Subject: Painting robot for our solvent paint booths

We build booths that paint car bodies, bumpers and truck cabs with solvent-borne paint. We need a floor-mounted six-axis painting robot with an electrostatic rotary bell, about 150 a year. We aim to pay about €55,000 each, without the controller, which we have. It stands outside the booth and gives 400 V three-phase and 24 V.

The robot carries 10 kg on its last flange, the bell included. The wrist centre must get 2.3 m out from the robot's vertical axis at any height from 0.3 to 1.4 m above the floor. The last flange must tilt at least 100° away from the line of the forearm. Each main joint should turn at 100°/s or more and each wrist joint at 400°/s. Repeatability is ±0.5 mm.

The arm goes into door openings and engine bays. Its moving wrist joints may be no more than 200 mm across, and from 300 mm behind the wrist centre forward no hose may run outside the arm, where it would touch wet paint.

We spray at least five colours in mixed order and rinse between them, so little paint may be lost at each change. The bell should reach 40,000 rpm and 60 kV. Paint arrives at up to 10 bar and air at 6 bar.

The booth is Zone 1. The robot must be safe there and meet EN 50176 for the electrostatic part and IP65 for its electrical rooms.

It bolts to our existing floor plates: four M16 on a 284 mm square. Our lifting gear takes 400 kg.

**Design reasoning**

## What the booth asks of the arm

The farthest point is 2.3 m out and 1.4 m up. With axis 2 at 550 mm height and 150 mm ahead of axis 1, the links must span √(2,150² + 850²) = 2,312 mm. I take 1,100 mm for the upper arm and 1,310 mm for the forearm, 2,410 mm in all.

Stretched level, the arm and payload ask an estimated 2,390 Nm of axis 2 and 780 Nm of axis 3. They tilt axis 1 with about 2,650 Nm. The foot turns over an edge 0.32 m from the far bolts, so each of these takes 2,650 / (2 × 0.32) = 4.1 kN, or 6.1 kN at the 3,920 Nm that axis 1's bearings allow. That is light for M16, which bears about 35 kN even in grade 4.6.

## Choices that set the layout

| Question | Option | Result |
|---|---|---|
| Hoses at the wrist | outside a compact wrist | touch wet paint |
| | hollow, two 45° bends | tilts only 90° |
| | **hollow, two 60° bends** | tilts 120° |
| Wrist motors | in the forearm's nose | 4.8 kg of motors, brakes and gearheads moved out 1 m: 47 Nm more on axis 3, and electrics beside the paint |
| | **in the elbow, with shafts** | motors and their cables end at the elbow |
| Weight on axis 2 | drive alone | 2,390 Nm on a 1,176 Nm reducer |
| | counterweight | 1,210 Nm at 0.4 m needs 310 kg |
| | **springs in the upper arm** | about half the load carried |
| Zone 1 | six flameproof motors | heavy housings, every entry certified |
| | **pressurised rooms** | ordinary servomotors, one purge |
| Upper arm | milled from solid | starts from about 250 kg of aluminium |
| | die cast | a die 1.4 m long for 150 a year |
| | **sand cast** | a pattern and one core |

The price decides the last row. It also gives axes 1 to 3 one reducer, gear set and gear housing, so 450 a year of each are bought or made.

## Keeping paint and electrics apart

Motor cables run inside, through the hollow main reducers. Six cables of 13 and 10 mm round a 6 mm purge tube make a bundle of 2 × 12.2 + 13 = 37.4 mm, in liners of 38 mm bore. The motor plate closes the last purged room. The bell's potted high-voltage cascade lies beyond it, on a 24 V lead of its own, and needs its own approval for Zone 1. Purging at 150 L/min for 4 minutes passes 600 L, six changes of about 100 L.

Paint and air run outside in two conduits, so a leak can't fill a purged room. The colour changer sits in an open bay of the forearm. Each metre of hose saved, with a bore near 5 mm, saves about 20 cm³ of paint at a change.

Twelve lines go through the wrist: seven of 8 mm and five of 4 mm. The outermost lie on a 17.5 mm radius, so the bundle is 39 mm across. The narrowest bore is 48 mm. The lines lie loose there and share their twist over 1.5 m; the controller holds the sum of the wrist angles within 540° each way.

## Balancing the upper arm

Three nested springs pull on a crank 100 mm above axis 2. Together they have about 64 N/mm and 5.5 kN of preload. With the arm level the rod is drawn out 105 mm: 5.5 + 0.064 × 105 = 12.2 kN, on a lever of 99 mm, gives 1,210 Nm.

A fixed tube brings the crank's torque back through the reducer to the gear housing. The greatest is about 1,300 Nm. Three 6 mm dowels at 87 mm radius take 5.0 kN each, or 176 MPa in shear. To make all three bear, housing and reducer case are drilled and reamed together, and stay a pair.

## Axis by axis

The main ratio is 36.75 × 78 / 18 = 159.

| Axis | Needs | Has |
|---|---|---|
| 1 | acceleration; 2,650 Nm tilt | 8.2 × 159 × 0.8 = 1,043 Nm; bearings allow 3,920 Nm |
| 2 | about 1,180 Nm level, 1,350 Nm at worst | motor 12.7 × 159 × 0.8 = 1,615 Nm; reducer rated 1,176 Nm, and 2,940 Nm to start and stop |
| 3 | 780 Nm | 1,043 Nm |
| 4 | 10 kg at 0.36 m: 35 Nm | 68 Nm |
| 5 | 10 kg at 0.24 m: 23 Nm | 50 Nm |
| 6 | 10 kg at the bell's tip, 0.16 m: 16 Nm | 38 Nm |

The wrist figures are for the payload. For axes 4 and 5 its centre is taken where the bell's axis crosses axis 6, 162 mm ahead of the flange; the wrist's own weight adds to these two. At 100°/s the worst pose of axis 2 takes 1,350 × 1.75 / 0.8 = 2.95 kW of its 3 kW. Axis 3 takes 1.7 of 2 kW.

Each wrist motor has a 12 to 1 gearhead. Pinions of 20, 25 and 30 teeth turn nested hollow gears of 96, 91 and 86, all on an 87 mm centre distance. Axis 6 peaks at 70 Nm, or 70 × 30 / 86 = 24.4 Nm at a gearhead rated 25 Nm. About 5% lost in three meshes makes that 25.7 Nm, so the controller must hold the peak to 68 Nm. Hollow bevels carry motion round both bends. Peelable shims set their mesh, for about 0.5 mm of play at the bell.

## Pieces, materials and processes

| Pieces | Material | Process, and what it asks |
|---|---|---|
| Pedestal | ductile iron | sand cast; it doesn't move, so weight is cheap there |
| Shoulder, upper arm, elbow, forearm, wrist bodies, two covers | A356 | sand cast; draft, one core each except in the open covers, thick places fed through pads and beads |
| Gear housings | 6061-T6 | milled |
| Nose, motor plate, collar, cable tubes, motor housings | 6061-T6 | turned, then milled, drilled or tapped |
| Gears, pinions, bevels | 16MnCr5 | hobbed or milled, case-hardened, ground |
| Hubs, wrist tubes, motor shafts | C45 | turned, seats ground |
| Crank, link, pins | 42CrMo4 | milled or turned |
| Drive tubes and their ends | S235 | sawn, turned, welded |
| Springs | spring steel | coiled |
| Flat covers | 5052-H32 | laser-cut |
| Tray, brackets, connector plate | stainless 304 | laser-cut, some bent |
| Colour changer | stainless 316 | drilled bar |
| Manifold, atomizer cap, shroud ring | acetal | turned; no metal to take a charge |
| Atomizer body, bend sleeves | PA12 | powder printed; ducts without tooling |
| Hose liner | PTFE | turned |

Bought: reducers, gearheads, stators and rotors, brakes, bearings, seals, valves, regulator, flow meter, air bush, high-voltage cascade and the parts of the supply box.

## Putting it together and keeping it running

1. Build the motors; pair gear housings with reducers.
2. Fit drives 1 and 2 in the shoulder, and bolt it to the pedestal.
3. Hang the balancer in the upper arm, bolt that to axis 2, and tie the balancer to the crank. Two jack screws take the springs' load meanwhile.
4. Join elbow, drive 3, wrist motors and forearm, and bolt them to the arm.
5. Build and shim the wrist, push its pinion shafts into the drive shafts' clamp couplings, and close these through holes in the forearm's underside.
6. Lay cables, close covers, and fit paint equipment and bell.

The main motors are screwed on from their own side and come off alone. Gear rooms have grease ports, and zero marks line up at each joint.

## Check against the brief

- **Price, 150 a year:** not costed; the parts list must be priced against €55,000 before release. Sand castings, shared main drives and printed ducts serve it.
- **Reach:** met; 2,410 mm of links for 2,312.
- **Payload:** carried in every pose, but the life of axis 2's reducer is still to be checked. At worst, with the arm leaning 55° and the forearm level, axis 2 is 15% over its reducer's rating for life, though its motor holds the load and 1,350 Nm is under half of what the reducer may take at starts and stops. Life falls with the load to the power 10/3, so moving only in that pose would leave (1,176 / 1,350)^(10/3) = 63% of it. Before release the mean load over real paint paths, weighted by that power, must be shown to stay under 1,176 Nm. Axes 1, 3 and 6 have torque in hand; axes 4 and 5 have 33 and 27 Nm left for the wrist's own weight, which must still be worked out.
- **Speed:** met for each joint alone, except that axis 2 is to be tested: at 100°/s its worst pose leaves only about 2% of its power in hand, on an estimated load. If the weighed parts ask over 1,370 Nm, motor 2 must be larger. The wrist joints are rated 450°/s or more. Turning one way together at 450, 500 and 600°/s would ask 8,900 rpm of motor 6, so the controller must limit the sum.
- **Tilt:** met, 120°.
- **Wrist size:** met by the parts that turn, 164 mm. Axis 4's fixed collar is 232 mm across; if the buyer counts it, it and its bearing must shrink, and so must the nose behind it, with its gears.
- **Hoses:** met; they are inside from 344 mm behind the wrist centre.
- **Colours:** met, six and solvent. A change loses some 25 cm³ from about 1.3 m of hose, plus what regulator and meter hold; the whole must be measured and put to the buyer.
- **Bell:** designed for 45,000 rpm and 70 kV; to be tested.
- **Paint and air pressure:** paint fittings and the bell's air fittings are rated 16 bar, the air bearing 6 bar; the flow meter has no rating yet and must be ordered for 10 bar. Leak test to come.
- **Repeatability, Zone 1, EN 50176, IP65:** to be tested. The play of reducers and gearheads must first be added to the wrist's 0.5 mm, and Zone 1 needs a notified body's certificate.
- **Supply:** met, with a small supply box that comes with each robot and stands beside the controller, outside the booth. The encoders need 5 V and an intrinsically safe 3.6 V line, which the controller doesn't give. The box makes both from its 24 V; the 5 V takes 5 × 0.6 = 3 W, about 0.15 A at 24 V with losses. It is set to arrive in full at the pedestal, and passes the purge unit's contacts, so that it is live only while the rooms are purged. The 3.6 V is always on: with the 24 V off, a 19 Ah cell in the box gives its 10 mA for 1,900 hours. Like the controller and the purge unit, the box isn't modelled. Still open: the buyer must say whether his controller has a purge unit and can set the limits named here; if not, these must come with the robot.
- **Floor plates:** met; four M16 on 284 mm.
- **Mass:** met by estimate, 295 to 330 kg.

Other weak spots:

- The end stops hold a run at only a quarter of full speed; monitored limits must brake a faster axis.
- At full reach the controller must limit acceleration, to spare axis 1's bearings.
- The springs reach about 850 to 880 MPa at the stops, the inner two the most, up to 46% of their wire's strength, so their life needs testing.
- The forearm casting may hold small shrinkage voids, and the castings keep some sharp inside corners. The first castings must be X-rayed, and loaded corners rounded in the patterns.
- The lifting eye's boss reaches 46 mm into the upper arm and leaves a floor of 7.5 mm under the drilled hole; at 40 mm only 1.5 mm would be left. The eye must be proof-loaded before anyone lifts by it.
- A spare reducer must come with its gear housing.

design.py (build123d, millimetres) builds the pieces and their assembly, and ends with product, the parts list, where each made piece names the folder of its shop programs. Its other words: bodies: what moves as one, the first standing still; joins: how the copies of a body hold; joints: a tree, each at 0 in the pose drawn; loops: pins that close a linkage; couples: gears, screws, belts and cables; springs: their two ends; cables: drawn only; order: each copy with the way it comes from, and how far; show: about six seconds of the product at work; stands: false if it is held, hung or bolted down; mounted: what a wall, door or bench holds; part_of: the larger machine; yearly: how many are made in a year; spec: the ratings, loads, sizes and flows of such a product; drives: what moves each axis; tools: tool points with their payload. Part 1 of 6:

FILE: design.py
"""Six-axis painting robot with a hollow wrist and an electrostatic rotary bell."""
import functools
import math
from collections import namedtuple

from build123d import *


# ---------------------------------------------------------------- axes and pose
AXIS2_AHEAD, AXIS2_HIGH = 150, 550
UPPER_ARM, FOREARM, WRIST_LINK = 1100, 1310, 132
WRIST_BEND = 60  # between axes 4 and 5, and between 5 and 6
BELL_BEND, BELL_CROSSING = 55, 272  # the bell's axis crosses axis 6 at this angle and place
TURN, LEAN, DIP = 17, 40, 10.5
ROLL4, ROLL5, ROLL6 = 60, -50, -15
RANGE1, RANGE2, RANGE3, RANGE_WRIST = 160, 125, 145, 360

# ---------------------------------------------------------------- fits and fasteners
PITCH = {2.5: 0.45, 3: 0.5, 4: 0.7, 5: 0.8, 6: 1, 8: 1.25, 10: 1.5, 12: 1.75, 14: 2, 16: 2}
CLEAR = {2.5: 2.9, 3: 3.4, 4: 4.5, 5: 5.5, 6: 6.6, 8: 9, 10: 11, 12: 13.5, 16: 17.5}
HEAD = {2.5: 4.5, 3: 5.5, 4: 7, 5: 8.5, 6: 10, 8: 13, 10: 16, 12: 18, 16: 24}
SLIP, TIGHT, SNUG, LIGHT, LEAD_IN = 0.06, 0.05, 0.02, 0.008, 0.5  # play of a pilot; interference of a gear seat, a large bearing's and a motor bearing's (k5); chamfer
WIDE_SLIP = 0.14  # comes off the spigots of 200 and more across
GASKET, SQUEEZED, DRAFT, GEAR_PLAY = 1.5, 1.2, 1.5, 0.02  # the last: the share of its module by which a spur gear's tooth is thinned
M6_BOSS_R = 7  # under a cast rim: slim, so that it freezes with the rim
FINE = 1.5  # pitch of the fine threads from M12 up
TICK, DIMPLE = (12, 1, 0.6), (2.5, 1.2)  # zero marks: a pair lines up at each joint's zero, which tells the turn that its motor is in
O_RING, O_RING_SQUEEZED, O_RING_GROOVE = 1.5, 1.2, 2.1
# Screws and threaded rods go in with thread-locking compound, plugs and fittings with thread sealant;
# the faces of the reducers, gear housings, motor plate and nose are closed with liquid flange sealant

# ---------------------------------------------------------------- pedestal
PEDESTAL_H, PEDESTAL_R, PEDESTAL_WALL = 300, 164, 11
FOOT_R, FOOT_FLAT, FOOT_H, FOOT_SEAT = 224, 178, 38, 35
FOOT_SKIM = 2  # two small flats on the foot's edge, which it rests on in the mill
BOLT_PAD, BOLT_PAD_FROM = 70, 123  # the square hollows round the floor bolts
FLOOR_BOLTS = [(x, y) for x in (-142, 142) for y in (-142, 142)]
BUTTRESS_R, BUTTRESS_H, BUTTRESS_ARC = 204, 84, 68
FLANGE1_Z, HUB_WALL, HUB_CAST = 280, 20, 21.5  # where the output of axis 1 sits; the hubs are spot-faced under their bolts
BOTTOM_R, BOTTOM_DEPTH, BOTTOM_T, BOTTOM_CIRCLE = 174, 9, 3, 166
PANEL_Y, PANEL_Z, PANEL_W, PANEL_H, PANEL_T = 178, 163, 140, 170, 4  # connector plate
PANEL_WINDOW = (104, 134, 8)
PANEL_SCREWS = [(x, y) for x in (-61, 61) for y in (-76, 0, 76)]
RELIEF_SIZE, SWITCH_SIZE = (27, 50), (22, 30)  # across flats, and height
SOCKETS = {"Power socket": (0, -45), "Signal socket": (0, 1)}
SOCKET_FLANGE, SOCKET_CUTOUT, SOCKET_BEHIND = (93, 43, 4), (60, 35), 14  # bulkhead housing of size 10 B, EN 175301-801
SOCKET_HOLES = [(x, y) for x in (-41.5, 41.5) for y in (-16, 16)]
PURGE_AT, RELIEF_AT, SWITCH_AT, EARTH_AT = (-41, 54), (-2, 45), (29, 45), (-41, 33)
BASE_BOARD, BASE_BOARD_AT, BASE_BOARD_OFF = (78, 38), (11, 45), 20
BASE_BOARD_HOLES = [(x, y) for x in (-35, 35) for y in (-15, 15)]
HARNESS_D, HARNESS_RING, HARNESS_CLAMP_H, HYBRID_D = 38, 12.2, 44, {True: 13, False: 10}  # the last: cables of the main and the wrist motors
RATING_X, RATING_Z, RATING_SIZE = -165, 125, (60, 40)

# ---------------------------------------------------------------- main drives
Reducer = namedtuple("Reducer", "flange_r flange_t body_r front face rear output_r case_circle case_screw output_circle output_screws ratio")
# One size serves axes 1 to 3: 1176 N m rated, 2940 to start and stop; its own bearings allow a tilting moment of 3920 N m.
# The stretched arm puts 2650 N m on those of axis 1, and the controller limits the acceleration at full reach to what is left.
LARGE = Reducer(125, 22, 105, 44, 50, 40, 88, 115, 10, 70, 12, 36.75)  # z = 0 is the case's seat, +z the output side
CASE_SCREWS, CASE_START, SEAT_WALL, OUTPUT_PILOT = 12, 15, 24, 3
MAIN_MODULE, CENTRE_TEETH, PINION_TEETH = 2, 78, 18
MOTOR_OFFSET = MAIN_MODULE * (CENTRE_TEETH + PINION_TEETH) / 2
GEAR_W, GEAR_BACK, GEAR_PILOT, GEAR_CIRCLE = 14, 32, 70, 42  # centre gear; its back lies GEAR_BACK behind the case
HOUSING_R, HOUSING_T, HOUSING_FLOOR, HOUSING_ROOM, HOUSING_PILOT, HOUSING_CIRCLE = 98, 50, 14, 81, 93, 87
HOUSING_ANGLES, HOUSING_PINS = [360 / 7 * k for k in range(1, 7)], [360 / 7 * k for k in (1.5, 3.5, 5.5)]
DOWEL_SEAT, DOWEL_OUT = 12, 8  # of each dowel's length, in the gear housing and in the reducer's case
GREASE_PORTS = [(-62, 0), (0, 66)]  # fresh grease goes in at one and drives the old out of the other
PINION_ROOM, PINION_W, PINION_AT, PINION_HUB, PINION_TIGHT, PINION_SCREW, PINION_THREAD_L = 44, 16, 17, (29, 10), 0.03, 6, 16
TUBE_OD, TUBE_ID, TUBE_SEAT, TUBE_CIRCLE, TUBE_L, ANCHOR_L = 60, 40, 8, 25, 156, 173
LOBE_R, LOBE_ROUND, LOBE_PLAY, FLUTE_CIRCLE, FLUTE_R = 29.5, 3, 0.02, 31, 8  # the six lobes of the tubes' ends
MOTOR_ANGLES = {1: 30, 2: 180, 3: 45}
# End stops: a steel block on four of the case's screws, whose buffers meet a lug cast in the other link. They hold the drive's peak torque,
# and take a run at a quarter of full speed; above that the controller's monitored limits brake the axis before it gets there.
BLOCK_ARC, BLOCK_SCREWS, BLOCK_FOOT, BLOCK_SUNK, BLOCK_LUG, BLOCK_FROM = 102, (-45, -15, 15, 45), 10, 6, 18, 105.5
PAD_T, PAD_H, PAD_WIDE, PAD_NARROW, LUG_H, STOP_SPARE = 22, 14, 44, 16, 13, 1

Motor = namedtuple("Motor", "od stator gap_d rotor_bore stack overhang front rear lip pilot face_circle face_screw tie_circle tie_screw "
                            "brake_d brake_l brake_bore brake_circle brake_screw cap_d cap_wall nose nose_l nose_key brake_key lead_at lead_d sealed")
LONG = Motor(116, 100, 63, 40, 100, 12, (20, 47, 14), (17, 40, 12), 8, 60, 64, 6, 54, 4, 80, 40, 15, 34, 5, 98, 2.5, 18, 33, (6, 22), (5, 16), 43, 5.5, True)
SHORT = LONG._replace(stack=65)
LITTLE = Motor(62, 50, 30, 18, 56, 7, (10, 26, 8), (8, 22, 7), 3, 34, 28, 3, 28, 3, 39, 24, 6, 16, 3, 49, 1.5, 8, 22, (2, 10), (2, 10), 20.8, 3.3, False)
MOTOR_SEAL, TUBE_SEAL, ANCHOR_BEARING = (20, 35, 7), (TUBE_OD, 72, 8), (TUBE_OD, 95, 18)
WAVE_WASHERS = {LONG.rear: (39.6, 33.2, 0.5, 1.9), LITTLE.rear: (21.6, 17.8, 0.3, 1.2)}  # outside, bore, sheet, working height
MOTOR_FLANGE_T, EAR_R = 8, 7  # the main motors are screwed on from their own side, and come off alone
SOCKET_THREAD, PLUG_HIGH, PLUG_REACH = 20, 29, 40  # M23 hybrid connectors, with an M20 x 1.5 mounting thread
BOARD_D, BOARD_T, BOARD_GAP, BOARD_HOLES = 40, 1.6, 6, [(-15, 0), (15, 0)]
MAGNET, MAGNET_POCKET, MAGNET_BELOW, MAGNET_WEB, SPIGOT = (8, 3), (8.1, 2.5), 2.5, 1, (6, 4)  # the sensor hangs 1.2 under its board, 1.3 over the magnet

# ---------------------------------------------------------------- shoulder and drive cover
SHOULDER_ROWS = [(-206, -318, 18, 382, 718, 2), (-165, -316, 20, 384, 716, 2), (-125, -316, 52, 384, 716, 2.05), (-70, -317, 125, 385, 715, 2.15),
                 (-10, -318, 172, 386, 714, 2.3), (60, -318, 180, 388, 712, 2.4), (130, -313, 152, 397, 703, 2.3), (190, -298, 100, 408, 692, 2.2),
                 (245, -272, 30, 422, 678, 2.1)]  # y, x from and to, z from and to, fullness
SHOULDER_WALL, SHOULDER_FRONT, SHOULDER_LIP_R = 8, -206, 158
NECK_R, NECK_FROM, NECK_DOME = 168, 302, 70
BEADS, BEAD_R, BEAD_W, FRONT_PAD = (-139, -116), 170, 12, (-162, -128, 172, 20)  # rings round the barrel; the pad: y from and to, radius, arc
SEAT1_Z, SEAT2_Y = FLANGE1_Z + LARGE.face, -182
SEAM_AT, SEAM_SLOPE = (0, 65, AXIS2_HIGH), 45
SEAM_BOSSES = [(-205, 158), (-52, 179), (130, 84), (136, -106), (-54, -213), (-228, -177)]  # in the seam's plane
COVER_ROWS = [(0, 1, 1, 0, 0), (30, 0.97, 0.95, -3, 3), (60, 0.92, 0.86, -11, 13), (85, 0.83, 0.74, -26, 30), (103, 0.72, 0.6, -46, 46),
              (113, 0.6, 0.47, -65, 57), (117, 0.44, 0.32, -81, 63)]  # height, scale across and along the slope, shift of the middle
COVER_WALL, COVER_LIP, COVER_GRIP, BOSS_R = 5, 2, 14, 15

# ---------------------------------------------------------------- upper arm: x to the rear, z along it
ARM_FACE, ARM_PARTING, ARM_WALL = -350, -300, 8
ARM_R2, ARM_R3 = 202, 137
ARM_INNER, ARM_SLOPE, ARM_HUB3 = -240, 3, -190  # the inner face at axis 2, its slope, and where it levels off
ARM_HUB2, ARM_HUB2_R, ARM_RECESS2, ARM_RECESS3 = -208, 174, 162, 127
FLANGE2_Y, FLANGE3_Y = SEAT2_Y - LARGE.face, -232
ARM_HUB3_R, ANCHOR_HUB_R, ANCHOR_HUB_L = 133, 55, 29
RECESS3_WALL = 10  # it joins the hub of axis 3 to the inner face, and feeds that corner as it freezes
Lid = namedtuple("Lid", "z r opening circle screws")
LID2, LID3 = Lid(0, 180, 157, 168, 6), Lid(UPPER_ARM, 127, 108, 118, 3)
LID_T, LID_SUNK = 3, 3
HATCH_Z, HATCH_L, HATCH_W, HATCH_RIM, HATCH_PAD = 573, 736, 190, 18, 3  # opening for the balancer in the inner face
HATCH_ROUND = 60  # its corners carry the arm's twist into the hubs
HATCH_ROWS, HATCH_PITCH = (-104, 104), 168
HATCH_SCREWS = [(x, k * HATCH_PITCH) for x in HATCH_ROWS for k in range(-2, 3)]
HATCH_BEAD_W, HATCH_BEAD_H = 22, 17  # under each row of screws, of one section so that it is fed from end to end
EDGE_BOLTS = [(z, y) for z in (200, 903) for y in (-313, -265)]
EYE_Y, EYE_SEAT = -275, ARM_R3 + 3
PLATE_FROM, PLATE_TO, PLATE_T, PLATE_LIP, PLATE_PADS, PLATE_PAD_H = 177, 920, 2, 22, (220, 470, 720, 890), 5
PLATE_Y, PLATE_STEP = (-346, -222, -134), (330, 430)
SADDLES, SADDLE_T, SADDLE_SCREWS = (585, 830), 20, (-285, -207, -144)
CONDUITS = [(80, -248), (60, -170)]  # diameter, and place on the plate
HARNESS_CLIPS = [(152, 220), (128, 470), (106, 720)]  # x and z, in the plane of the parting

# ---------------------------------------------------------------- balancer
CRANK, CRANK_Y, CRANK_T, BALANCER_Y, ANCHOR_Z = 100, -263, 17, -290, 905
EYE_BEARING, EYE_BODY_W, EYE_BALL, EYE_R = (25, 42, 20), 16, 35.5, 30  # spherical plain bearing GE 25, ISO 12240-1
ANCHOR_BOSS_Y, ANCHOR_BOSS_R = BALANCER_Y - EYE_BEARING[2] / 2, 28
BRIDGE_T, BRIDGE_ENDS, BRIDGE_FLANKS, BRIDGE_FILLET = 26, (24, 55), (8, 22), 6  # under the anchor's boss; the pairs: toward axis 2 and toward axis 3
CAN_OD, CAN_ID, CAN_CAP, CAN_FROM, CAN_TO = 98, 92, 16, 42, 670  # ends measured from the anchor
Coil = namedtuple("Coil", "wire od coils free seat")
# Three nested springs, soft and well preloaded; the seats are those of the upright arm. They carry half the weight of the stretched arm.
SPRING_WIRE = "54SiCr6 tempered suspension-spring wire, 1900 MPa"  # shot-peened and preset
OUTER_SPRING, INNER_SPRING, CORE_SPRING = Coil(14, 90, 23.5, 676, 67), Coil(9.5, 60, 33.5, 635, 94), Coil(6, 39, 52.5, 644, 102)
ROD_D, ROD_THREAD, ROD_TO, ROD_FLATS, PISTON_T, PISTON_RIM, NUT_ROOM = 25, 20, 692, (22, 12), 14, 6, 40
LINK_THREAD, LINK_STUD, LINK_FLATS, ROD_BUSH = 16, 26, 80, (28, 20)
REAR_CAP_SCREWS, JACK_CIRCLE, JACK_ANGLES = range(0, 360, 60), 37, (30, 210)
FRONT_CAP_SCREWS = (0, 45, 135, 180, 225, 315)  # their heads swing clear of the hatch's beads
ANCHOR_PIN_L, CRANK_PIN_L, CRANK_HUB, CRANK_NOSE, CRANK_BOSS, EYE_SCREW, EYE_WASHER = 36, 12, 40, 24, (18, 7), 12, (37, 3)

# ---------------------------------------------------------------- elbow and forearm: x up, z along axis 4
ELBOW_TOP, ELBOW_BOTTOM, ELBOW_REAR, ELBOW_FRONT, ELBOW_HALF, ELBOW_WALL = 163, -147, -154, 144, 140, 8
ELBOW_HUB_Y, ELBOW_HUB_R, ELBOW_RECESS, SEAT3_Y = -188, 136, 126, FLANGE3_Y + LARGE.face
ELBOW_ROUNDS = (88, 110)  # of its upper and lower rear edge
ELBOW_FACE, ELBOW_FACE_R, ELBOW_BORE, ELBOW_FRONT_WALL = 152, 139, 120, 22
FEED_PAD_W, FEED_PAD_Z = 60, 110  # two pads inside feed the casting as it freezes
FEED_PADS = [(SEAT3_Y, -ELBOW_BORE), (ELBOW_HALF - 14, ELBOW_HALF)]  # y: from the seat of axis 3 to the forearm's, and from that to the side cover's
SIDE_Y, SIDE_R, SIDE_LOBE, SIDE_RIM, SIDE_H = ELBOW_HALF + 2, 111, 64, 17, 22  # cover of the far side
ROOT_CIRCLE, ROOT_ANGLES, ROOT_PIN, MOTOR_PLATE_T = 129, [10, 32, 60, 120, 150, 210, 328, 350], 270, 14
ACCESS_THREAD, ACCESS_SEAT, ACCESS_L = 20, 24, 12  # plugged holes in the rear wall, in line with the forearm's screws
ROOT = ELBOW_FACE + MOTOR_PLATE_T
NOSE_FROM, NOSE_TO, NOSE_R, NOSE_DROP = 1140, 1208, 114, -15  # the nose lies 15 below axis 4
FOREARM_ROWS = [(ROOT, 128, 2), (400, 124, -1), (700, 119, -8), (1000, 115, -14), (NOSE_FROM, NOSE_R, NOSE_DROP)]  # z, radius, height of the middle
FOREARM_WALL, ROOT_RING_R, ROOT_RING_L, ROOT_BORE, ROOT_L, NOSE_SEAT_L = 7, 137, 22, 112, 26, 30
FACET_ANGLE, FACET_FROM, FACET_TO, FACET_REAR, FACET_FRONT = 41, 215, 1078, 115, 89
WINDOWS = [(908, 116, 62), (300, 120, 56)]  # middle, length and width on each facet
BAY = [(150, 800), (34, 800), (30, 480), (62, 410), (150, 378)]
GATE_X, GATE_Z = -125.3, 650
TRAY_X, TRAY_T, TRAY_Z, TRAY_L, TRAY_W = -33, 3, 610, 330, 192
TRAY_LUGS = [(y, z) for y in (-87, 87) for z in (480, 740)]
CLAMP_Z, CLAMP_SIZE, CLAMP_SUNK, CLAMP_SCREWS = 972, (46, 78, 20), 7, [(8, -24), (8, 24)]
BRACKET_X, BRACKET_T, BRACKET_W, BRACKET_H, BRACKET_FOOT, BRACKET_TOP = ELBOW_TOP + 2, 4, 204, 45, (-14, 22), -80
BRACKET_SCREWS, BRACKET_SCREW_Z = (-82, 82), 10
HOLDER_Z, HOLDER_T, HOLDER_X, HOLDER_RINGS, HOLDER_SCREWS = -50, 50, 276, [(-45, 56, 80), (56, 44, 60)], (-95, 11, 93)
CHANGER_AT, CHANGER_SIZE, CHANGER_PITCH, CHANGER_PORTS = (-42, 545), (196, 60, 66), 26, 7
CHANGER_ROWS, CHANGER_CROSS, CHANGER_SEAT, CHANGER_CHANNEL, CHANGER_FEET = (-16, 14), 25, 29, 38, [(-78, 0), (78, 0)]
REGULATOR_AT, METER_AT = (-30, 682), (-22, 745)

# ---------------------------------------------------------------- wrist drive
WRIST_MODULE, SHAFT_CIRCLE, GEARHEAD_RATIO, GEARHEAD_L, GEARHEAD_CIRCLE = 1.5, 87, 12, 62, 21.5
Train = namedtuple("Train", "angle pinion gear z bore")
TRAINS = {4: Train(137, 20, 96, 1182, 124), 5: Train(223, 25, 91, 1166, 96), 6: Train(180, 30, 86, 1150, 62)}
SHAFT_FROM, SHAFT_TO, SHAFT_OD, SHAFT_ID, SHAFT_END, COUPLING_L, COUPLING_SPIGOT = ROOT + 2, 1080, 28, 24, 14, 22, 10
CLAMP_COUPLING, CLAMP_SCREW_OFF, KEY_HOLE = (34, 50), 11, 16  # keyless, and closed through holes in the forearm's underside once the wrist is on
SPIGOT_FROM, SPIGOT_R, CHAMBER_FLOOR, CHAMBER_R, PINION_BEARING = 1085, 99, 1147, 75.5, (20, 37, 9)
POCKET_CIRCLE, POCKET_FROM, POCKET_W, POCKET_FLOOR, POCKETS = 106.5, 1162, 18, 100.5, 8
NOSE_GROOVE, NOSE_PIN, NOSE_GREASE_Z, NOSE_GREASE = 1156, 337.5, 1153, [(22.5, 30), (101, 47)]  # the last: angle and depth of the grease ports
COLLAR_TO, COLLAR_R, COLLAR_CIRCLE, COLLAR_ANGLES = 1249, 116, 105, [67.5, 112.5, 157.5, 202.5, 247.5, 292.5]
PIN_CIRCLE, COLLAR_PINS = 90, [90, 270]
BEARING4, BEARING5, BEARING6 = (130, 160, 15), (110, 135, 12), (70, 100, 13)
OUTER_BEARING, INNER_BEARING = (100, 116, 8), (65, 85, 10)
SEAL4, SEAL5, SEAL6, SEAL_INLET = (135, 160, 12), (115, 135, 8), (80, 100, 10), (62, 80, 8)
BORE, LINER_ID, SHIM = 54, 50, 0.5  # shims each side of a tube's bearings are peeled to preload them and to set the tube's bevel in mesh
BEND_ID, BEND_FROM, BEND_TO, BEND_GROOVE = 48, 22, 35, 29  # the sleeves that shut the gear rooms off from the hoses
Bevel = namedtuple("Bevel", "teeth toe lip seat seat_from back hub hub_to")
BEVEL_MODULE, BEVEL_CONE, BEVEL_TIP, BEVEL_ROOT, BEVEL_FLOOR, BEVEL_PLAY = 3, 90 - WRIST_BEND / 2, 0.9, 1.1, 1.18, 0.02  # the last as shimmed: 0.5 mm of play at the bell, with the spur gears'
INNER_BEVEL, OUTER_BEVEL = Bevel(28, 34, BORE, 62, 25, 38, 40, 31), Bevel(38, 48, 90, 96, 34, 47, 0, 0)  # lengths from the cone's apex
BEVEL_KEY, BEVEL_KEY_IN, BEVEL_SPARE = (4, 10), 6, 0.5  # the last: by which a hub ends short of the lip, so that the bevel clamps its bearing
WRIST_GREASE, END_TICK = (-50, 50), 45
BODY1_LEGS, BODY1_R, BODY1_BEND = (60, 72), (82, 80), 98
BODY2_LEGS, BODY2_R, BODY2_BEND = (51, 84), (72, 72), 85
HUB4_CIRCLE, HUB5_CIRCLE, HUB_ANGLES = 73, 64, [30, 90, 150, 210, 270, 330]
SEAM_RING_OD, SEAM_SCREWS, SEAM_SCREW_AT = 148, [45, 135, 225, 315], 65.5
END_RING_TO, FLANGE_FROM, FLANGE_TO, FLANGE_R, FLANGE_CIRCLE, FLANGE_ANGLES = 101, 102, 110, 66, 58, [45, 135, 225, 315]
FLANGE_PIN = 90
HOSE_CIRCLE, HOSE_HOLE, PILOT_CIRCLE, PILOT_HOLE, PILOT_ANGLES = 12, 8.5, 17.5, 4.5, (90, 210, 330, 30, 150)
GEAR_KEYS = {4: (5, 10), 5: (5, 10), 6: (4, 10)}

# ---------------------------------------------------------------- atomizer: z up its axis, 0 at the shroud's tip
BELL_PIVOT, BELL_R, BELL_TOP, BELL_CAP, BELL_WALL = 190, 66, 358, 340, 4  # axis 6 crosses at BELL_PIVOT
SLEEVE_FROM, SLEEVE_TO, SLEEVE_R, SLEEVE_CIRCLE, SLEEVE_ANGLES = 136, 193, 68, 47, [45, 135, 225, 315]
RING_FROM, RING_R, RING_THREAD, SHROUD_SEAM = 87, 58, 110, 27
ADAPTER_T, BOSS_FLANGE_T, ADAPTER_SPIGOT, BOSS_SCREW_R, BOSS_SCREW_Z = 8, 7, (60, 84, 22), 50, 16
BODY_LIP_R, BODY_O_RING, BODY_PLUG, CAP_START, CAP_SUNK, SPANNER_HOLES, SPANNER_Z = 59, 123, (74, 244), 55, 12, (65, 245), 177
TURBINE_FROM, TURBINE_TO, TURBINE_R, TURBINE_FLANGE_R, TURBINE_CIRCLE, TURBINE_ANGLES = 3, 112, 27, 42, 35, [50, 180, 275]
SPINDLE_D, WHEEL_R, WHEEL_FROM, WHEEL_VANES, INJECTOR_TO = 22, 18, 100, 12, 136
NECK_D, NECK_GAP, NECK_TO, NECK_ROOM, TURBINE_PILOT = 14, 0.15, 117, 124, 2  # the rotor's neck throttles the drive air, and the room behind it is vented
NECK_VENT, EXHAUST_D, EXHAUST_Z, PROBE_AT = (290, 147, 67), 12, 148, (16, 45)  # angle, height and slant; the probe's radius and angle
AIR_BUSH_D, AIR_BUSH_FROM, THRUST_MAGNET, CUP_TAPER, CUP_GAP = 30, 26, (30.1, 36.9, 3), 12, 0.15
PAINT_PORT, DUMP_PORT, TRIGGER_PORT, SOLVENT_PORT = (0, -50), (0, -26), (0, 0), (0, 26)
PAINT_GALLERY, TRIGGER_SEAT, SOLVENT_GALLERY, EXHAUST = 158, 153, 144, (32, 245)  # three heights; radius and angle
TRIGGER_LIFT = 2
AIR_PORTS = [(30, 150), (30, 210), (46, 180), (32, 306)]  # turbine, bearing, shaping and brake air: radius and angle
CUP_R, CUP_RIM, CUP_TO, AIR_JETS, JET_CIRCLE = 25, -4, 23, 24, 30.5
INSERTS = {4: (6.5, 11), 5: (8, 13), 6: (8.5, 8.5)}  # threaded bushes of PEEK, bonded into the body: outside and length
AIR_RING_THREAD, AIR_RING_L, NOSE_O_RING = 78, 10, 5
SHROUD_R = (35, 42, 53)  # at the tip, the seam and the ring

# ---------------------------------------------------------------- frames
BASE = Rot(0, 0, -TURN)
ARM = Pos(-AXIS2_AHEAD, 0, AXIS2_HIGH) * Rot(0, LEAN, 0)
FORE = Pos((ARM * Pos(0, 0, UPPER_ARM)).position) * Rot(0, -90 - DIP, 0)
BENT = Rot(0, WRIST_BEND, 0)
WRIST4 = FORE * Pos(0, 0, FOREARM) * Rot(0, 0, ROLL4)
AXIS5 = WRIST4 * BENT * Rot(0, 0, 180 + ROLL5)
WRIST5 = AXIS5 * Pos(0, 0, WRIST_LINK)
WRIST6 = WRIST5 * BENT * Rot(0, 0, ROLL6)
BELL_ON_FLANGE = Pos(0, 0, BELL_CROSSING) * Rot(0, BELL_BEND + 180, 0) * Pos(0, 0, -BELL_PIVOT)
BELL = WRIST6 * BELL_ON_FLANGE
FLIP, TO_MINUS_Y, TO_PLUS_Y, TO_PLUS_X = Rot(180, 0, 0), Rot(90, 0, 0), Rot(-90, 0, 0), Rot(0, 90, 0)
SEAM = Pos(SEAM_AT) * Rot(-SEAM_SLOPE, 0, 0)
PANEL = Pos(0, PANEL_Y, PANEL_Z) * TO_PLUS_Y * Rot(0, 0, 180)
HATCH = Pos(0, ARM_INNER + HATCH_Z * math.tan(math.radians(ARM_SLOPE)) + HATCH_PAD, HATCH_Z) * Rot(-90 - ARM_SLOPE, 0, 0)
ARM_TAPER = math.degrees(math.asin((ARM_R2 - ARM_R3) / UPPER_ARM))
REAR_EDGE = Rot(0, -ARM_TAPER, 0) * Pos(ARM_R2 + PLATE_PAD_H, 0, 0)  # x = 0 is the face of the conduit plate's pads
FRONT_EDGE = Rot(0, ARM_TAPER, 0) * Pos(-ARM_R2, 0, 0)


# ================================================================ shapes that recur
def polar(r, angle):
    return r * math.cos(math.radians(angle)), r * math.sin(math.radians(angle))


def ring_of(r, angles, z=0, start=0):
    """Places on a circle: at the angles given, or so many at even steps."""
    angles = [start + 360 * k / angles for k in range(angles)] if isinstance(angles, int) else angles
    return [Pos(*polar(r, a), z) for a in angles]


def radial(r, angles, z):
    """Places on a cylinder, each with its z pointing outward."""
    return [Rot(0, 0, a) * Pos(r, 0, z) * TO_PLUS_X for a in angles]


def on(frame, places, turn=Pos()):
    return [frame * place * turn for place in places]


def flat(points, z=0):
    return [Pos(x, y, z) for x, y in points]


def corners(points):
    """A closed outline as (start, middle of an arc or None, end). A third number chamfers its corner, or rounds it if negative."""
    turns = []
    for before, at, after in zip([points[-1], *points], points, [*points[1:], points[0]]):
        p, size = Vector(*at[:2]), at[2] if len(at) > 2 else 0
        u, v = (Vector(*before[:2]) - p).normalized(), (Vector(*after[:2]) - p).normalized()
        half = math.radians(u.get_angle(v)) / 2
        back = size if size >= 0 else -size / math.tan(half)
        middle = p + (u + v).normalized() * (size - size / math.sin(half)) if size < 0 else None
        turns.append((p + u * back, middle, p + v * back))
    steps = [s for turn, following in zip(turns, [*turns[1:], turns[0]]) for s in (turn, (turn[2], None, following[0]))]
    return [s for s in steps if (s[0] - s[2]).length > 1e-6]


def outline(points, plane=Plane.XY):
    return plane * Face(Wire([Edge.make_three_point_arc(a, m, b) if m else Edge.make_line(a, b) for a, m, b in corners(points)]))


def section(points):
    """The half section (radius, z) of a turned piece."""
    return outline(points, Plane.XZ)


def spun(points):
    return Solid.revolve(section(points), 360, Axis.Z)


def bush(inner, outer, z0, z1, edge=0):
    """Half section of a plain ring, by its diameters."""
    bore = [(inner / 2, z1, edge), (inner / 2, z0, edge)] if inner else [(0, z1), (0, z0)]
    return [(outer / 2, z0, edge), (outer / 2, z1, edge), *bore]


def stepped(steps, above=5):
    """Half section of a bore that starts at z = 0: (diameter, depth, lead-in) for each step."""
    points, top = [(0, above)], 0
    for k, (d, depth, lead) in enumerate(steps):
        points += ([(d / 2 + lead, above)] if k == 0 else []) + [(d / 2 + lead, -top)] * bool(k or lead) + [(d / 2, -top - lead)] * bool(lead) + [(d / 2, -depth)]
        top = depth
    return [*points, (0, -top)]


def cut(tool, places=(Pos(),)):
    with Locations(*places):
        add(tool, mode=Mode.SUBTRACT)


Hole = namedtuple("Hole", "kind place d depth above more")  # more: a thread's pitch, a bore's steps, or a counterbore's diameter and depth
HOLES = []


def hole_table(make, *sizes):
    """A piece, and the holes that were put into it."""
    HOLES.clear()
    return make(*sizes), list(HOLES)


def holes(kind, places, points, d, depth, above, more=None):
    HOLES.extend(Hole(kind, place, d, depth, above, more) for place in places)
    cut(spun(points), places)


DRILL_POINT, JIG_POINT = 0.182, 0.3  # its length as a share of the diameter, at 140 degrees and at 118


def plain_hole(d, depth, above, point=0):
    return [(0, above), (d / 2, above), (d / 2, -depth), (0, -depth - point * d)]


def bore(place, steps, above=5):
    holes("bore", [place], stepped(steps, above), steps[0][0], steps[-1][1], above, steps)


def drill(places, d, depth, above=0.01, point=False):
    holes("drill" if point else "flat", places, plain_hole(d, depth, above, DRILL_POINT * point), d, depth, above)


def ream(places, dowel, depth, above=0.01, point=DRILL_POINT, pressed=False):
    d = dowel - SNUG if pressed else dowel + 0.01  # an undersize dowel reamer, or H7
    holes("ream", places, plain_hole(d, depth, above, point), d, depth, above)


def clearance(places, screw, depth, sunk=0, above=0.01, head=None):
    """Clearance holes, with a counterbore if the head is sunk."""
    head = head or HEAD[screw] + 1
    holes("clearance", places, stepped([(head, sunk, 0)] * bool(sunk) + [(CLEAR[screw], depth, 0)], above), CLEAR[screw], depth, above, (head, sunk))


def tap_drill(d, pitch):
    return round((d - pitch) * 20) / 20


def tap(places, d, depth, pitch=None, above=0.01):
    """Blind tapped holes; the drill goes three pitches deeper."""
    pitch = pitch or PITCH[d]
    core, end = tap_drill(d, pitch) / 2, depth + 3 * pitch
    holes("tap", places, [(0, above), (d / 2, above), (d / 2, -depth), (core, -depth), (core, -end), (0, -end - 0.364 * core)], d, depth, above, pitch)


def tap_through(places, d, depth, pitch=None, above=0.01):
    holes("tap through", places, plain_hole(d, depth, above), d, depth, above, pitch or PITCH[d])


def slab(face, z0, z1, taper=0):
    with BuildPart() as part:
        extrude(Pos(0, 0, z0) * face, z1 - z0, dir=(0, 0, 1), taper=taper)
    return part.part


def pear(r0, r1, apart, angle=0):
    """Two circles and their tangents; the second lies at that distance and angle."""
    return belt([(0, 0, r0), (*polar(apart, angle), r1)])


def belt(circles):
    """The outline of a belt round circles (x, y, radius), which are given counter-clockwise."""
    pairs = list(zip(circles, [*circles[1:], circles[0]]))
    sides = [math.degrees(math.atan2(b[1] - a[1], b[0] - a[0]) - math.acos((a[2] - b[2]) / math.dist(a[:2], b[:2]))) for a, b in pairs]
    rim, edges = lambda circle, angle: Vector(*circle[:2]) + Vector(*polar(circle[2], angle)), []
    for (a, b), before, side in zip(pairs, [sides[-1], *sides], sides):
        edges += [Edge.make_three_point_arc(rim(a, before), rim(a, before + (side - before) % 360 / 2), rim(a, side)), Edge.make_line(rim(a, side), rim(b, side))]
    return Face(Wire(edges))


def sector(inner, outer, half_inner, half_outer):
    """A piece of a ring about +x, by the half angles of its two arcs."""
    arc = lambda r, half: Edge.make_three_point_arc(*(polar(r, a) for a in (-half, 0, half)))
    return Face(Wire([arc(outer, half_outer), Edge.make_line(polar(outer, half_outer), polar(inner, half_inner)),
                      arc(inner, -half_inner), Edge.make_line(polar(inner, -half_inner), polar(outer, -half_outer))]))


def oblong(w, h, r=0):
    return outline([(x * w / 2, y * h / 2, -r) for x, y in ((1, -1), (1, 1), (-1, 1), (-1, -1))])


def drafted(faces):
    return Solid.make_loft([face.outer_wire() for face in faces], ruled=True)


def tooth_half_angle(module, teeth, r, play):
    """Half of an involute tooth's angular width at radius r, in radians."""
    base, involute = module * teeth / 2 * math.cos(math.radians(20)), lambda a: math.tan(a) - a
    return (math.pi / 2 - play / module) / teeth + involute(math.radians(20)) - involute(math.acos(min(base / r, 1)))


def spur_outline(module, teeth):
    pitch = module * teeth / 2
    root, tip = pitch - 1.25 * module, pitch + module
    low = max(pitch * math.cos(math.radians(20)), root)
    edges = []
    for k in range(teeth):
        at = lambda r, side, n=k: Vector(*polar(r, 360 * n / teeth + side * math.degrees(tooth_half_angle(module, teeth, r, GEAR_PLAY * module))))
        for side in (-1, 1):
            edges.append(Edge.make_three_point_arc(at(low, side), at((low + tip) / 2, side), at(tip, side)))
            edges += [Edge.make_line(at(root, side), at(low, side))] if low > root else []
        edges.append(Edge.make_three_point_arc(at(tip, -1), at(tip, 0), at(tip, 1)))
        edges.append(Edge.make_three_point_arc(at(root, 1), at(root, 0, k + 0.5), at(root, -1, k + 1)))
    return Face(Wire(edges))


def key_depths(width):
    """Keyway depths in shaft and hub, DIN 6885."""
    return {2: (1.2, 1), 4: (2.5, 1.8), 5: (3, 2.3), 6: (3.5, 2.8)}[width]


def key_place(shaft_d, width, z):
    """The middle of a keyway's floor, on the +x side of a shaft."""
    return Pos(shaft_d / 2 - key_depths(width)[0], 0, z) * TO_PLUS_X


def shaft_keyway(shaft_d, key, z):
    cut(make_key(*key), [key_place(shaft_d, key[0], z)])


def journal_r(bearing):
    """A bearing is (bore, outside, width)."""
    return (bearing[0] + SNUG) / 2


def seat_r(bearing):
    return (bearing[1] - SNUG) / 2


def sliding_r(bearing):
    """A seat that a thin ring is pushed into by hand."""
    return (bearing[1] + SNUG) / 2


def bonded_r(bearing):
    """A milled seat that no boring head finishes: its ring is set in retaining compound."""
    return (bearing[1] + SLIP) / 2


def hub_keyway(bore_d, width, z0, z1):
    reach = bore_d / 2 + key_depths(width)[1]
    cut(slab(oblong(reach, width), z0, z1), [Pos(reach / 2, 0, 0)])


def dimples(places):
    """Zero marks."""
    drill(places, *DIMPLE, above=2)


def ticks(places):
    length, width, depth = TICK
    with BuildSketch() as line:
        SlotOverall(length, width)
    cut(slab(line.sketch, -depth, 1), places)


# ================================================================ seats that the three main joints share
def case_places(size):
    return ring_of(size.case_circle, CASE_SCREWS, start=CASE_START)


def output_places(size):
    return ring_of(size.output_circle, size.output_screws)


def joint_recess(axis, lip, r):
    """The cast hollow round a reducer's output, with the lug whose flanks lie flat against the buffers just outside the range."""
    half = lambda radius: 180 - {1: RANGE1, 2: RANGE2, 3: RANGE3}[axis] - STOP_SPARE - math.degrees(math.asin((BLOCK_LUG / 2 + PAD_T) / radius))
    inner, outer = LARGE.body_r + 2, r + 2
    with BuildPart() as recess:
        add(slab(disc(r), OUTPUT_PILOT, lip + 5))
        cut(slab(sector(inner, outer, half(inner), half(outer)), 0, OUTPUT_PILOT + LUG_H), [Rot(0, 0, MOTOR_ANGLES[axis] + 180)])
    return recess.part


def case_seat(frame, size, lip, recess_r):
    """Recess, pilot bore and tapped circle for a reducer's case; the frame's z = 0 is the seat."""
    bore(frame * Pos(0, 0, lip), case_steps(size, lip, recess_r))
    tap(on(frame, case_places(size)), size.case_screw, 1.7 * size.case_screw)


def case_steps(size, lip, recess_r):
    return [(2 * recess_r, lip, 0), (2 * size.body_r + SLIP, lip + SEAT_WALL + 1, 1)]


def output_steps(axis):
    """The pilot, and the seat of the tube's seal; on axis 2 a bearing for the anchor tube lies in front of it."""
    roller = [(2 * bonded_r(ANCHOR_BEARING), OUTPUT_PILOT + ANCHOR_BEARING[2], LEAD_IN)] * (axis == 2)
    return [(2 * LARGE.output_r + SLIP, OUTPUT_PILOT, LEAD_IN), *roller, (TUBE_SEAL[1], OUTPUT_PILOT + seal_depth(axis), LEAD_IN),
            (TUBE_SEAL[1] - 6, OUTPUT_PILOT + (ANCHOR_HUB_L if roller else HUB_CAST) + 1, 0)]


def seal_depth(axis):
    return TUBE_SEAL[2] + 1 + ANCHOR_BEARING[2] * (axis == 2)


def output_seat(axis):
    """Recess, pilot and screw holes for a reducer's output."""
    frame, lip, recess_r = OUTPUTS[axis]
    cut(joint_recess(axis, lip, recess_r), [frame])
    bore(frame * Pos(0, 0, OUTPUT_PILOT), output_steps(axis))
    clearance(on(frame, output_places(LARGE)), 10, HUB_WALL + 1)
    drill(on(frame * Pos(0, 0, -HUB_WALL), output_places(LARGE), FLIP), 22, 0, above=3)


SEAT1 = Pos(0, 0, SEAT1_Z) * FLIP * Rot(0, 0, -MOTOR_ANGLES[1])
SEAT2 = Pos(-AXIS2_AHEAD, SEAT2_Y, AXIS2_HIGH) * TO_MINUS_Y * Rot(0, 0, MOTOR_ANGLES[2])
SEAT3 = Pos(0, SEAT3_Y, 0) * TO_MINUS_Y * Rot(0, 0, -MOTOR_ANGLES[3])
OUTPUT1 = Pos(0, 0, FLANGE1_Z)
OUTPUT2 = Pos(0, FLANGE2_Y, 0) * TO_PLUS_Y
OUTPUT3 = Pos(0, FLANGE3_Y, UPPER_ARM) * TO_PLUS_Y
# Each output's frame, whose z = 0 is the face that bears and whose +z points to the reducer; the height of the rim round it, and that rim's inner radius
OUTPUTS = {1: (OUTPUT1, PEDESTAL_H - FLANGE1_Z, PEDESTAL_R - 9), 2: (OUTPUT2, ARM_HUB2 - FLANGE2_Y, ARM_RECESS2), 3: (OUTPUT3, ARM_HUB3 - FLANGE3_Y, ARM_RECESS3)}


# ================================================================ pedestal
def leaning(r, height):
    return r + height * math.tan(math.radians(DRAFT))


@functools.cache
def pedestal_skin():
    foot_r = leaning(PEDESTAL_R, PEDESTAL_H)
    with BuildPart() as skin:
        with BuildSketch() as foot:
            Circle(FOOT_R)
            Rectangle(2 * FOOT_FLAT, 2 * FOOT_R + 2, mode=Mode.INTERSECT)
            fillet(foot.vertices(), 20)
        extrude(amount=FOOT_H, taper=3)
        fillet(skin.edges().group_by(Axis.Z)[-1], 4)
        middle = BOLT_PAD_FROM + BOLT_PAD / 2
        cut(slab(oblong(BOLT_PAD, BOLT_PAD, 6), FOOT_SEAT + 1, FOOT_H + 1, -20), flat([(x * middle, y * middle) for x in (-1, 1) for y in (-1, 1)]))
        revolve(section([(0, 0), (foot_r, 0), (PEDESTAL_R, PEDESTAL_H), (0, PEDESTAL_H)]), Axis.Z)
        buttress = section([(150, FOOT_H - 5), (BUTTRESS_R + 3, FOOT_H - 5), (BUTTRESS_R - 24, BUTTRESS_H - 4, -6), (150, BUTTRESS_H + 6)])
        for middle in (90, 270):
            revolve(Rot(0, 0, middle - BUTTRESS_ARC / 2) * buttress, Axis.Z, BUTTRESS_ARC)
        pad = lambda grow, z: Pos(0, PANEL_Y - 25, z) * oblong(PANEL_W + 2 * grow, 50 + 2 * grow, 4)
        add(drafted([pad(8, FOOT_H - 5), pad(2, PANEL_Z + PANEL_H / 2 + 4)]))  # pad for the connector plate
    return skin.part


def pedestal_room(below=1):
    top, r = FLANGE1_Z - HUB_CAST, leaning(PEDESTAL_R - PEDESTAL_WALL, PEDESTAL_H)
    return spun([(0, -below), (r, -below), (leaning(PEDESTAL_R - PEDESTAL_WALL, PEDESTAL_H - top), top, -8), (0, top)])


BOTTOM_PLACES = ring_of(BOTTOM_CIRCLE, 8, start=22.5)
RATING = Pos(RATING_X, 0, RATING_Z) * Rot(0, -90, 0)


def make_pedestal():
    with BuildPart() as pedestal:
        add(pedestal_skin())
        cut(pedestal_room())
        output_seat(1)
        dimples(radial(PEDESTAL_R, [90], PEDESTAL_H - 8))
        bore(FLIP, [(2 * BOTTOM_R, BOTTOM_DEPTH, 0)])
        cut(half_space(TO_PLUS_X, FOOT_FLAT - FOOT_SKIM))
        cut(half_space(TO_MINUS_Y, FOOT_R - FOOT_SKIM))
        tap(on(Pos(0, 0, BOTTOM_DEPTH), BOTTOM_PLACES, FLIP), 6, 10)
        for place in flat(FLOOR_BOLTS, FOOT_H):  # four M16 floor bolts on a 284 square
            clearance([place], 16, FOOT_H + 1, sunk=FOOT_H - FOOT_SEAT, above=5, head=32)
        cut(slab(oblong(PANEL_W + 30, PANEL_H + 12), 0, 20), [PANEL * Pos(0, 4, 0)])
        cut(slab(oblong(*PANEL_WINDOW), -45, 1), [PANEL])
        tap(on(PANEL, flat(PANEL_SCREWS)), 6, 10)
        cut(slab(oblong(RATING_SIZE[0] + 6, 120), 0, 10), [RATING])
    return pedestal.part


def plate_with_holes(face, thickness, plain, tapped=()):
    """A flat cut piece; its holes are given as (places, diameter), and the tapped ones with their pitch."""
    with BuildPart() as plate:
        extrude(face, thickness, dir=(0, 0, 1))
        for places, d in plain:
            drill(on(Pos(0, 0, thickness), places), d, thickness + 1)
        for places, d, pitch in tapped:
            tap_through(on(Pos(0, 0, thickness), places), d, thickness + 0.5, pitch)
    return plate.part


def disc(r):
    return Face(Wire.make_circle(r))


def make_bottom_plate():
    return plate_with_holes(disc(BOTTOM_R - 0.5), BOTTOM_T, [(BOTTOM_PLACES, CLEAR[6]), ([Pos()], CLEAR[8])])


def make_bottom_gasket():
    return plate_with_holes(disc(BOTTOM_R - 0.5), GASKET, [(BOTTOM_PLACES, CLEAR[6]), ([Pos()], 2 * BOTTOM_CIRCLE - 14)])


def base_board_places():
    return on(Pos(*BASE_BOARD_AT), flat(BASE_BOARD_HOLES))


def socket_screw_places():
    return [place for where in SOCKETS.values() for place in on(Pos(where), flat(SOCKET_HOLES))]

def make_connector_plate():
    face = oblong(PANEL_W, PANEL_H, 8) - [Pos(where) * oblong(*SOCKET_CUTOUT, 2) for where in SOCKETS.values()]
    return plate_with_holes(face, PANEL_T, [(flat([*PANEL_SCREWS, EARTH_AT]), CLEAR[6])],
                            [(flat([PURGE_AT, SWITCH_AT]), 12, FINE), (flat([RELIEF_AT]), 20, FINE), (socket_screw_places(), 4, PITCH[4]), (base_board_places(), 3, PITCH[3])])


def make_connector_gasket():
    return plate_with_holes(oblong(PANEL_W, PANEL_H, 8) - oblong(*PANEL_WINDOW), GASKET, [(flat(PANEL_SCREWS), CLEAR[6])])


def make_rating_plate():
    return plate_with_holes(oblong(*RATING_SIZE, 3), 1, [])


def make_base_board():  # a switch for each brake
    return plate_with_holes(oblong(*BASE_BOARD, 2), BOARD_T, [(flat(BASE_BOARD_HOLES), 3.2)])


# ================================================================ shoulder
def egg(y, x0, x1, z0, z1, fullness):
    """A section of the shoulder across axis 2; a fullness of 2 is an ellipse."""
    swell = lambda v: math.copysign(abs(v) ** (2 / fullness), v)
    points = [((x0 + x1 + (x1 - x0) * swell(c)) / 2, y, (z0 + z1 + (z1 - z0) * swell(s)) / 2) for c, s in (polar(1, 15 * k + 7.5) for k in range(24))]
    return Wire([Edge.make_spline([Vector(p) for p in points[17:] + points[:17]], periodic=True, parameters=list(range(25)))])


@functools.cache
def shoulder_body(wall=0):
    """Barrel about axis 2 and neck about axis 1, before the seam cuts them; with a wall, the room inside."""
    top_r = leaning(NECK_R, AXIS2_HIGH - NECK_FROM) - wall
    neck = [(0, NECK_FROM), (NECK_R - wall, NECK_FROM), (top_r, AXIS2_HIGH), (top_r - 6, AXIS2_HIGH + NECK_DOME - wall, -60 + wall), (0, AXIS2_HIGH + NECK_DOME + 10 - wall)]
    with BuildPart() as body:
        add(Solid.make_loft([egg(y, x0 + wall, x1 - 1.2 * wall, z0 + wall, z1 - wall, n) for y, x0, x1, z0, z1, n in SHOULDER_ROWS]))
        revolve(Rot(0, 0, 100) * section(neck), Axis.Z)
    return body.part


def half_space(frame, z=0):
    return frame * slab(oblong(3000, 3000), z, z + 1500)


@functools.cache
def shoulder_skin():
    barrel, (y0, y1, pad_r, pad_arc) = Pos(-AXIS2_AHEAD, 0, AXIS2_HIGH) * TO_PLUS_Y * Rot(0, 0, 180), FRONT_PAD
    ridge = lambda r, a, b: section([(r - 9, a - 3), (r, a, -2), (r, b, -2), (r - 9, b + 3)])
    with BuildPart() as skin:
        add(shoulder_body())
        for y in BEADS:
            add(barrel * Rot(0, 0, -90) * Solid.revolve(ridge(BEAD_R, y - BEAD_W / 2 + 2, y + BEAD_W / 2 - 2), 235, Axis.Z))
        add(barrel * Solid.revolve(ridge(pad_r, y0, y1), pad_arc, Axis.Z))
    return skin.part


@functools.cache
def shoulder_room():
    with BuildPart() as room:
        add(shoulder_body(SHOULDER_WALL))
        cut(half_space(SEAT1, -SEAT_WALL))
        cut(half_space(SEAT2, -SEAT_WALL))
        cut(spun([(0, 10), (BOSS_R, 10), (BOSS_R, -24, -10), (0, -24)]), on(SEAM, flat(SEAM_BOSSES)))
    return room.part


def make_shoulder():
    with BuildPart() as shoulder:
        add(shoulder_skin())
        cut(shoulder_room())
        cut(half_space(SEAM))
        case_seat(SEAT1, LARGE, SEAT1_Z - NECK_FROM, SHOULDER_LIP_R)
        case_seat(SEAT2, LARGE, SEAT2_Y - SHOULDER_FRONT, SHOULDER_LIP_R)
        tap(on(SEAM, flat(SEAM_BOSSES)), 6, 12)
        dimples([*radial(NECK_R, [90], NECK_FROM + 8), Pos(SHOULDER_ROWS[0][1], SHOULDER_FRONT + 8, AXIS2_HIGH) * Rot(0, -90, 0)])
    return shoulder.part


@functools.cache
def seam_points():
    """The shoulder's outline in the plane of the seam, every 12 degrees about its middle."""
    rim = (SEAM.inverse() * shoulder_body() & oblong(1200, 1200)).faces()[0]
    middle = rim.center()
    reach = lambda a: (Edge.make_line(middle, middle + Vector(*polar(500, a))) & rim).edges()[0].length
    return middle, [Vector(*polar(reach(a), a)) for a in range(0, 360, 12)]


def seam_outline(z=0, across=1, along=1, x=0, y=0, inset=0):
    middle, points = seam_points()
    points = [Vector(p.X * across, p.Y * along) for p in points]
    points = [p + (after - before).normalized().rotate(Axis.Z, 90) * inset for before, p, after in zip([points[-1], *points], points, [*points[1:], points[0]])]
    return Wire([Edge.make_spline([middle + p + Vector(x, y, z) for p in points], periodic=True, parameters=list(range(len(points) + 1)))])


def cut_niches(r, floor):
    """Each of the cover's screws sits in a niche that is open to the outside."""
    middle = seam_points()[0]
    cut(slab(Pos(20, 0) * oblong(40 + 2 * r, 2 * r, r - 0.5), floor, 130, -2), [Pos(x, y) * Rot(0, 0, math.degrees(math.atan2(y - middle.Y, x - middle.X))) for x, y in SEAM_BOSSES])


@functools.cache
def cover_skin():
    with BuildPart() as skin:
        add(Solid.make_loft([seam_outline(*row, inset=-COVER_LIP) for row in COVER_ROWS]))
        cut_niches(8.5, COVER_GRIP + 2)
    return skin.part


@functools.cache
def cover_room():
    top = COVER_ROWS[-1][0]
    with BuildPart() as room:
        add(Solid.make_loft([seam_outline(z - 1 - (COVER_WALL - 1) * (z / top) ** 2, *row, inset=COVER_WALL + 1 - 4 * z / top) for z, *row in COVER_ROWS]))
        cut_niches(8 + COVER_WALL, -5)
    return room.part


def make_drive_cover():
    with BuildPart() as cover:
        add(cover_skin())
        cut(cover_room())
        clearance(flat(SEAM_BOSSES, COVER_GRIP + 2), 6, COVER_GRIP + 3, sunk=2, head=12)
    return cover.part


def make_drive_cover_gasket():
    with BuildPart() as gasket:
        with BuildSketch():
            add(Face(seam_outline(), [seam_outline(inset=SHOULDER_WALL)]))
            with Locations(*SEAM_BOSSES):
                Circle(BOSS_R - 1)
            add(Face(seam_outline()), mode=Mode.INTERSECT)
        extrude(amount=GASKET, dir=(0, 0, 1))
        clearance(flat(SEAM_BOSSES, GASKET), 6, GASKET + 1)
    return gasket.part


# ================================================================ upper arm
INNER_FACE = Pos(0, ARM_INNER, 0) * Rot(-90 - ARM_SLOPE, 0, 0)
LID_SEATS = {lid: Pos(0, ARM_FACE + LID_SUNK, lid.z) * TO_MINUS_Y for lid in (LID2, LID3)}
EYE = Pos(0, EYE_Y, UPPER_ARM + EYE_SEAT)
ANCHOR = Pos(0, ANCHOR_BOSS_Y, ANCHOR_Z) * TO_PLUS_Y
EDGE_SUNK = 2.5
EDGE_PLACES = [FRONT_EDGE * Pos(EDGE_SUNK, y, z) * Rot(0, -90, 0) for z, y in EDGE_BOLTS]
PAD_PLACES = [REAR_EDGE * Pos(0, ARM_PARTING, z) * TO_PLUS_X for z in PLATE_PADS]


def lid_places(lid):
    return ring_of(lid.circle, lid.screws, start=90)


def arm_blank(wall, outer_round, inner_round):
    """The arm's tapered box, with draft to both sides of the parting; with a wall, the room inside."""
    widest = Pos(0, ARM_PARTING, 0) * TO_MINUS_Y * pear(ARM_R2 - wall, ARM_R3 - wall, UPPER_ARM, 90)
    with BuildPart() as blank:
        for y in (ARM_FACE + wall, -170):
            extrude(widest, abs(y - ARM_PARTING), dir=(0, math.copysign(1, y - ARM_PARTING), 0), taper=2.5)
        split(bisect_by=Plane(INNER_FACE * Pos(0, 0, -wall)), keep=Keep.BOTTOM)
        fillet(blank.faces().sort_by(Axis.Y)[-1].edges(), inner_round)
        fillet(blank.faces().sort_by(Axis.Y)[0].edges(), outer_round)
    return blank.part


def stud(r, z0, z1):
    """A cast boss that narrows from z0 to z1."""
    return spun([(0, z0), (leaning(r, abs(z1 - z0)), z0), (r, z1), (0, z1)])


@functools.cache
def arm_skin():
    with BuildPart() as skin:
        add(arm_blank(0, 6, 18))
        cut(half_space(Pos(0, ARM_HUB3, 0) * TO_PLUS_Y))
        add(TO_PLUS_Y * stud(ARM_HUB2_R, -260, ARM_HUB2))
        add(Pos(0, 0, UPPER_ARM) * TO_PLUS_Y * stud(ARM_HUB3_R, -230, ARM_HUB3))
        hatch = lambda grow, z: HATCH * Pos(0, 0, z) * oblong(HATCH_W + 2 * grow, HATCH_L + 2 * grow, 20 + grow)
        add(drafted([hatch(HATCH_RIM + 3, -HATCH_PAD - 2), hatch(HATCH_RIM + 1, 0)]))  # pad for the inner cover
        with Locations(*PAD_PLACES):
            add(stud(12, -10, 0))
        add(drafted([Pos(0, y, UPPER_ARM + EYE_SEAT - 10) * TO_PLUS_Y * oblong(w, 20, 4) for y, w in ((ARM_PARTING, 44), (EYE_Y + 20, 40))]))
    return skin.part


def anchor_bridge():
    """The balancer's boss, on a thick strip of the outer wall that takes its tilt to both edges of the arm."""
    (near, far), (near_flank, far_flank) = BRIDGE_ENDS, BRIDGE_FLANKS
    top, foot = ARM_FACE + BRIDGE_T - ANCHOR_BOSS_Y, ARM_FACE + ARM_WALL / 2 - ANCHOR_BOSS_Y
    with BuildPart() as bridge:
        extrude(outline([(near + near_flank, foot), (near, top), (-far, top), (-far - far_flank, foot)], Plane.YZ), ARM_R2, both=True)
        add(stud(ANCHOR_BOSS_R, foot, 0))
        fillet(bridge.edges().filter_by(GeomType.CIRCLE).group_by(Axis.Z)[-2], BRIDGE_FILLET)
    return bridge.part


@functools.cache
def arm_room():
    with BuildPart() as room:
        add(arm_blank(ARM_WALL, 5, 11))
        hub3_r, top = ARM_RECESS3 + RECESS3_WALL, 46
        for output, foot_r, top_r in ((OUTPUT2, ARM_R2 - 12, ARM_R2 + 4), (OUTPUT3, hub3_r, leaning(hub3_r, HUB_CAST + top))):  # walls that the reducers' outputs bear on
            cut(spun([(0, -HUB_CAST), (foot_r, -HUB_CAST, -8), (top_r, top), (0, top)]), [output])
        cut(stud(ANCHOR_HUB_R, -HUB_WALL, -ANCHOR_HUB_L), [OUTPUT2])
        for lid, seat in LID_SEATS.items():  # rims under the round covers
            cut(spun([(lid.opening - 5, 0), (lid.r + 10, 0), (lid.r + 3, -8), (lid.opening - 5, -8)]), [seat])
            cut(stud(M6_BOSS_R, 0, -17), on(seat, lid_places(lid)))
        cut(slab(oblong(HATCH_BEAD_W, 4 * HATCH_PITCH + HATCH_BEAD_W, HATCH_BEAD_W / 2), 0, -HATCH_BEAD_H), [HATCH * Pos(x, 0) for x in HATCH_ROWS])
        cut(stud(14, -4, -21), EDGE_PLACES + PAD_PLACES)
        cut(stud(22, -6, -46), [EYE])  # leaves a floor of 7.5 under the eye's hole
        cut(anchor_bridge(), [ANCHOR])
    return room.part


def make_upper_arm():
    with BuildPart() as arm:
        add(arm_skin())
        cut(arm_room())
        output_seat(2)
        output_seat(3)
        dimples([Pos(-r, y - 7, z) * Rot(0, -90, 0) for r, y, z in ((ARM_HUB2_R, ARM_HUB2, 0), (ARM_HUB3_R, ARM_HUB3, UPPER_ARM))])
        for lid, seat in LID_SEATS.items():
            bore(seat * Pos(0, 0, LID_SUNK), [(2 * lid.r + 1, LID_SUNK, 0), (2 * lid.opening, 24, 0)])
            tap(on(seat, lid_places(lid)), 6, 10)
        cut(slab(hatch_opening(), -22, 1), [HATCH])
        tap(on(HATCH, flat(HATCH_SCREWS)), 6, 10)
        drill(EDGE_PLACES, 19, 0, above=6)
        tap(EDGE_PLACES + PAD_PLACES, 8, 14)
        tap([EYE], 16, 30)
        ream([ANCHOR], EYE_BEARING[0], ANCHOR_PIN_L, point=JIG_POINT, pressed=True)
    return arm.part


def make_lid(lid):
    return plate_with_holes(disc(lid.r), LID_T, [(lid_places(lid), CLEAR[6])])


def make_lid_gasket(lid):
    return plate_with_holes(disc(lid.r), GASKET, [(lid_places(lid), CLEAR[6]), ([Pos()], 2 * lid.opening)])


def hatch_opening():
    return oblong(HATCH_W, HATCH_L, HATCH_ROUND)


def hatch_outline():
    return oblong(HATCH_W + 2 * HATCH_RIM, HATCH_L + 2 * HATCH_RIM, 20 + HATCH_RIM)


def make_inner_cover():
    return plate_with_holes(hatch_outline(), LID_T, [(flat(HATCH_SCREWS), CLEAR[6])])


def make_inner_gasket():
    return plate_with_holes(hatch_outline() - hatch_opening(), GASKET, [(flat(HATCH_SCREWS), CLEAR[6])])


def plate_holes():
    """(y, z) of the conduit plate's holes: on the arm's pads, and for the saddles."""
    return [(ARM_PARTING, z) for z in PLATE_PADS], [(y, z) for z in SADDLES for y in SADDLE_SCREWS]
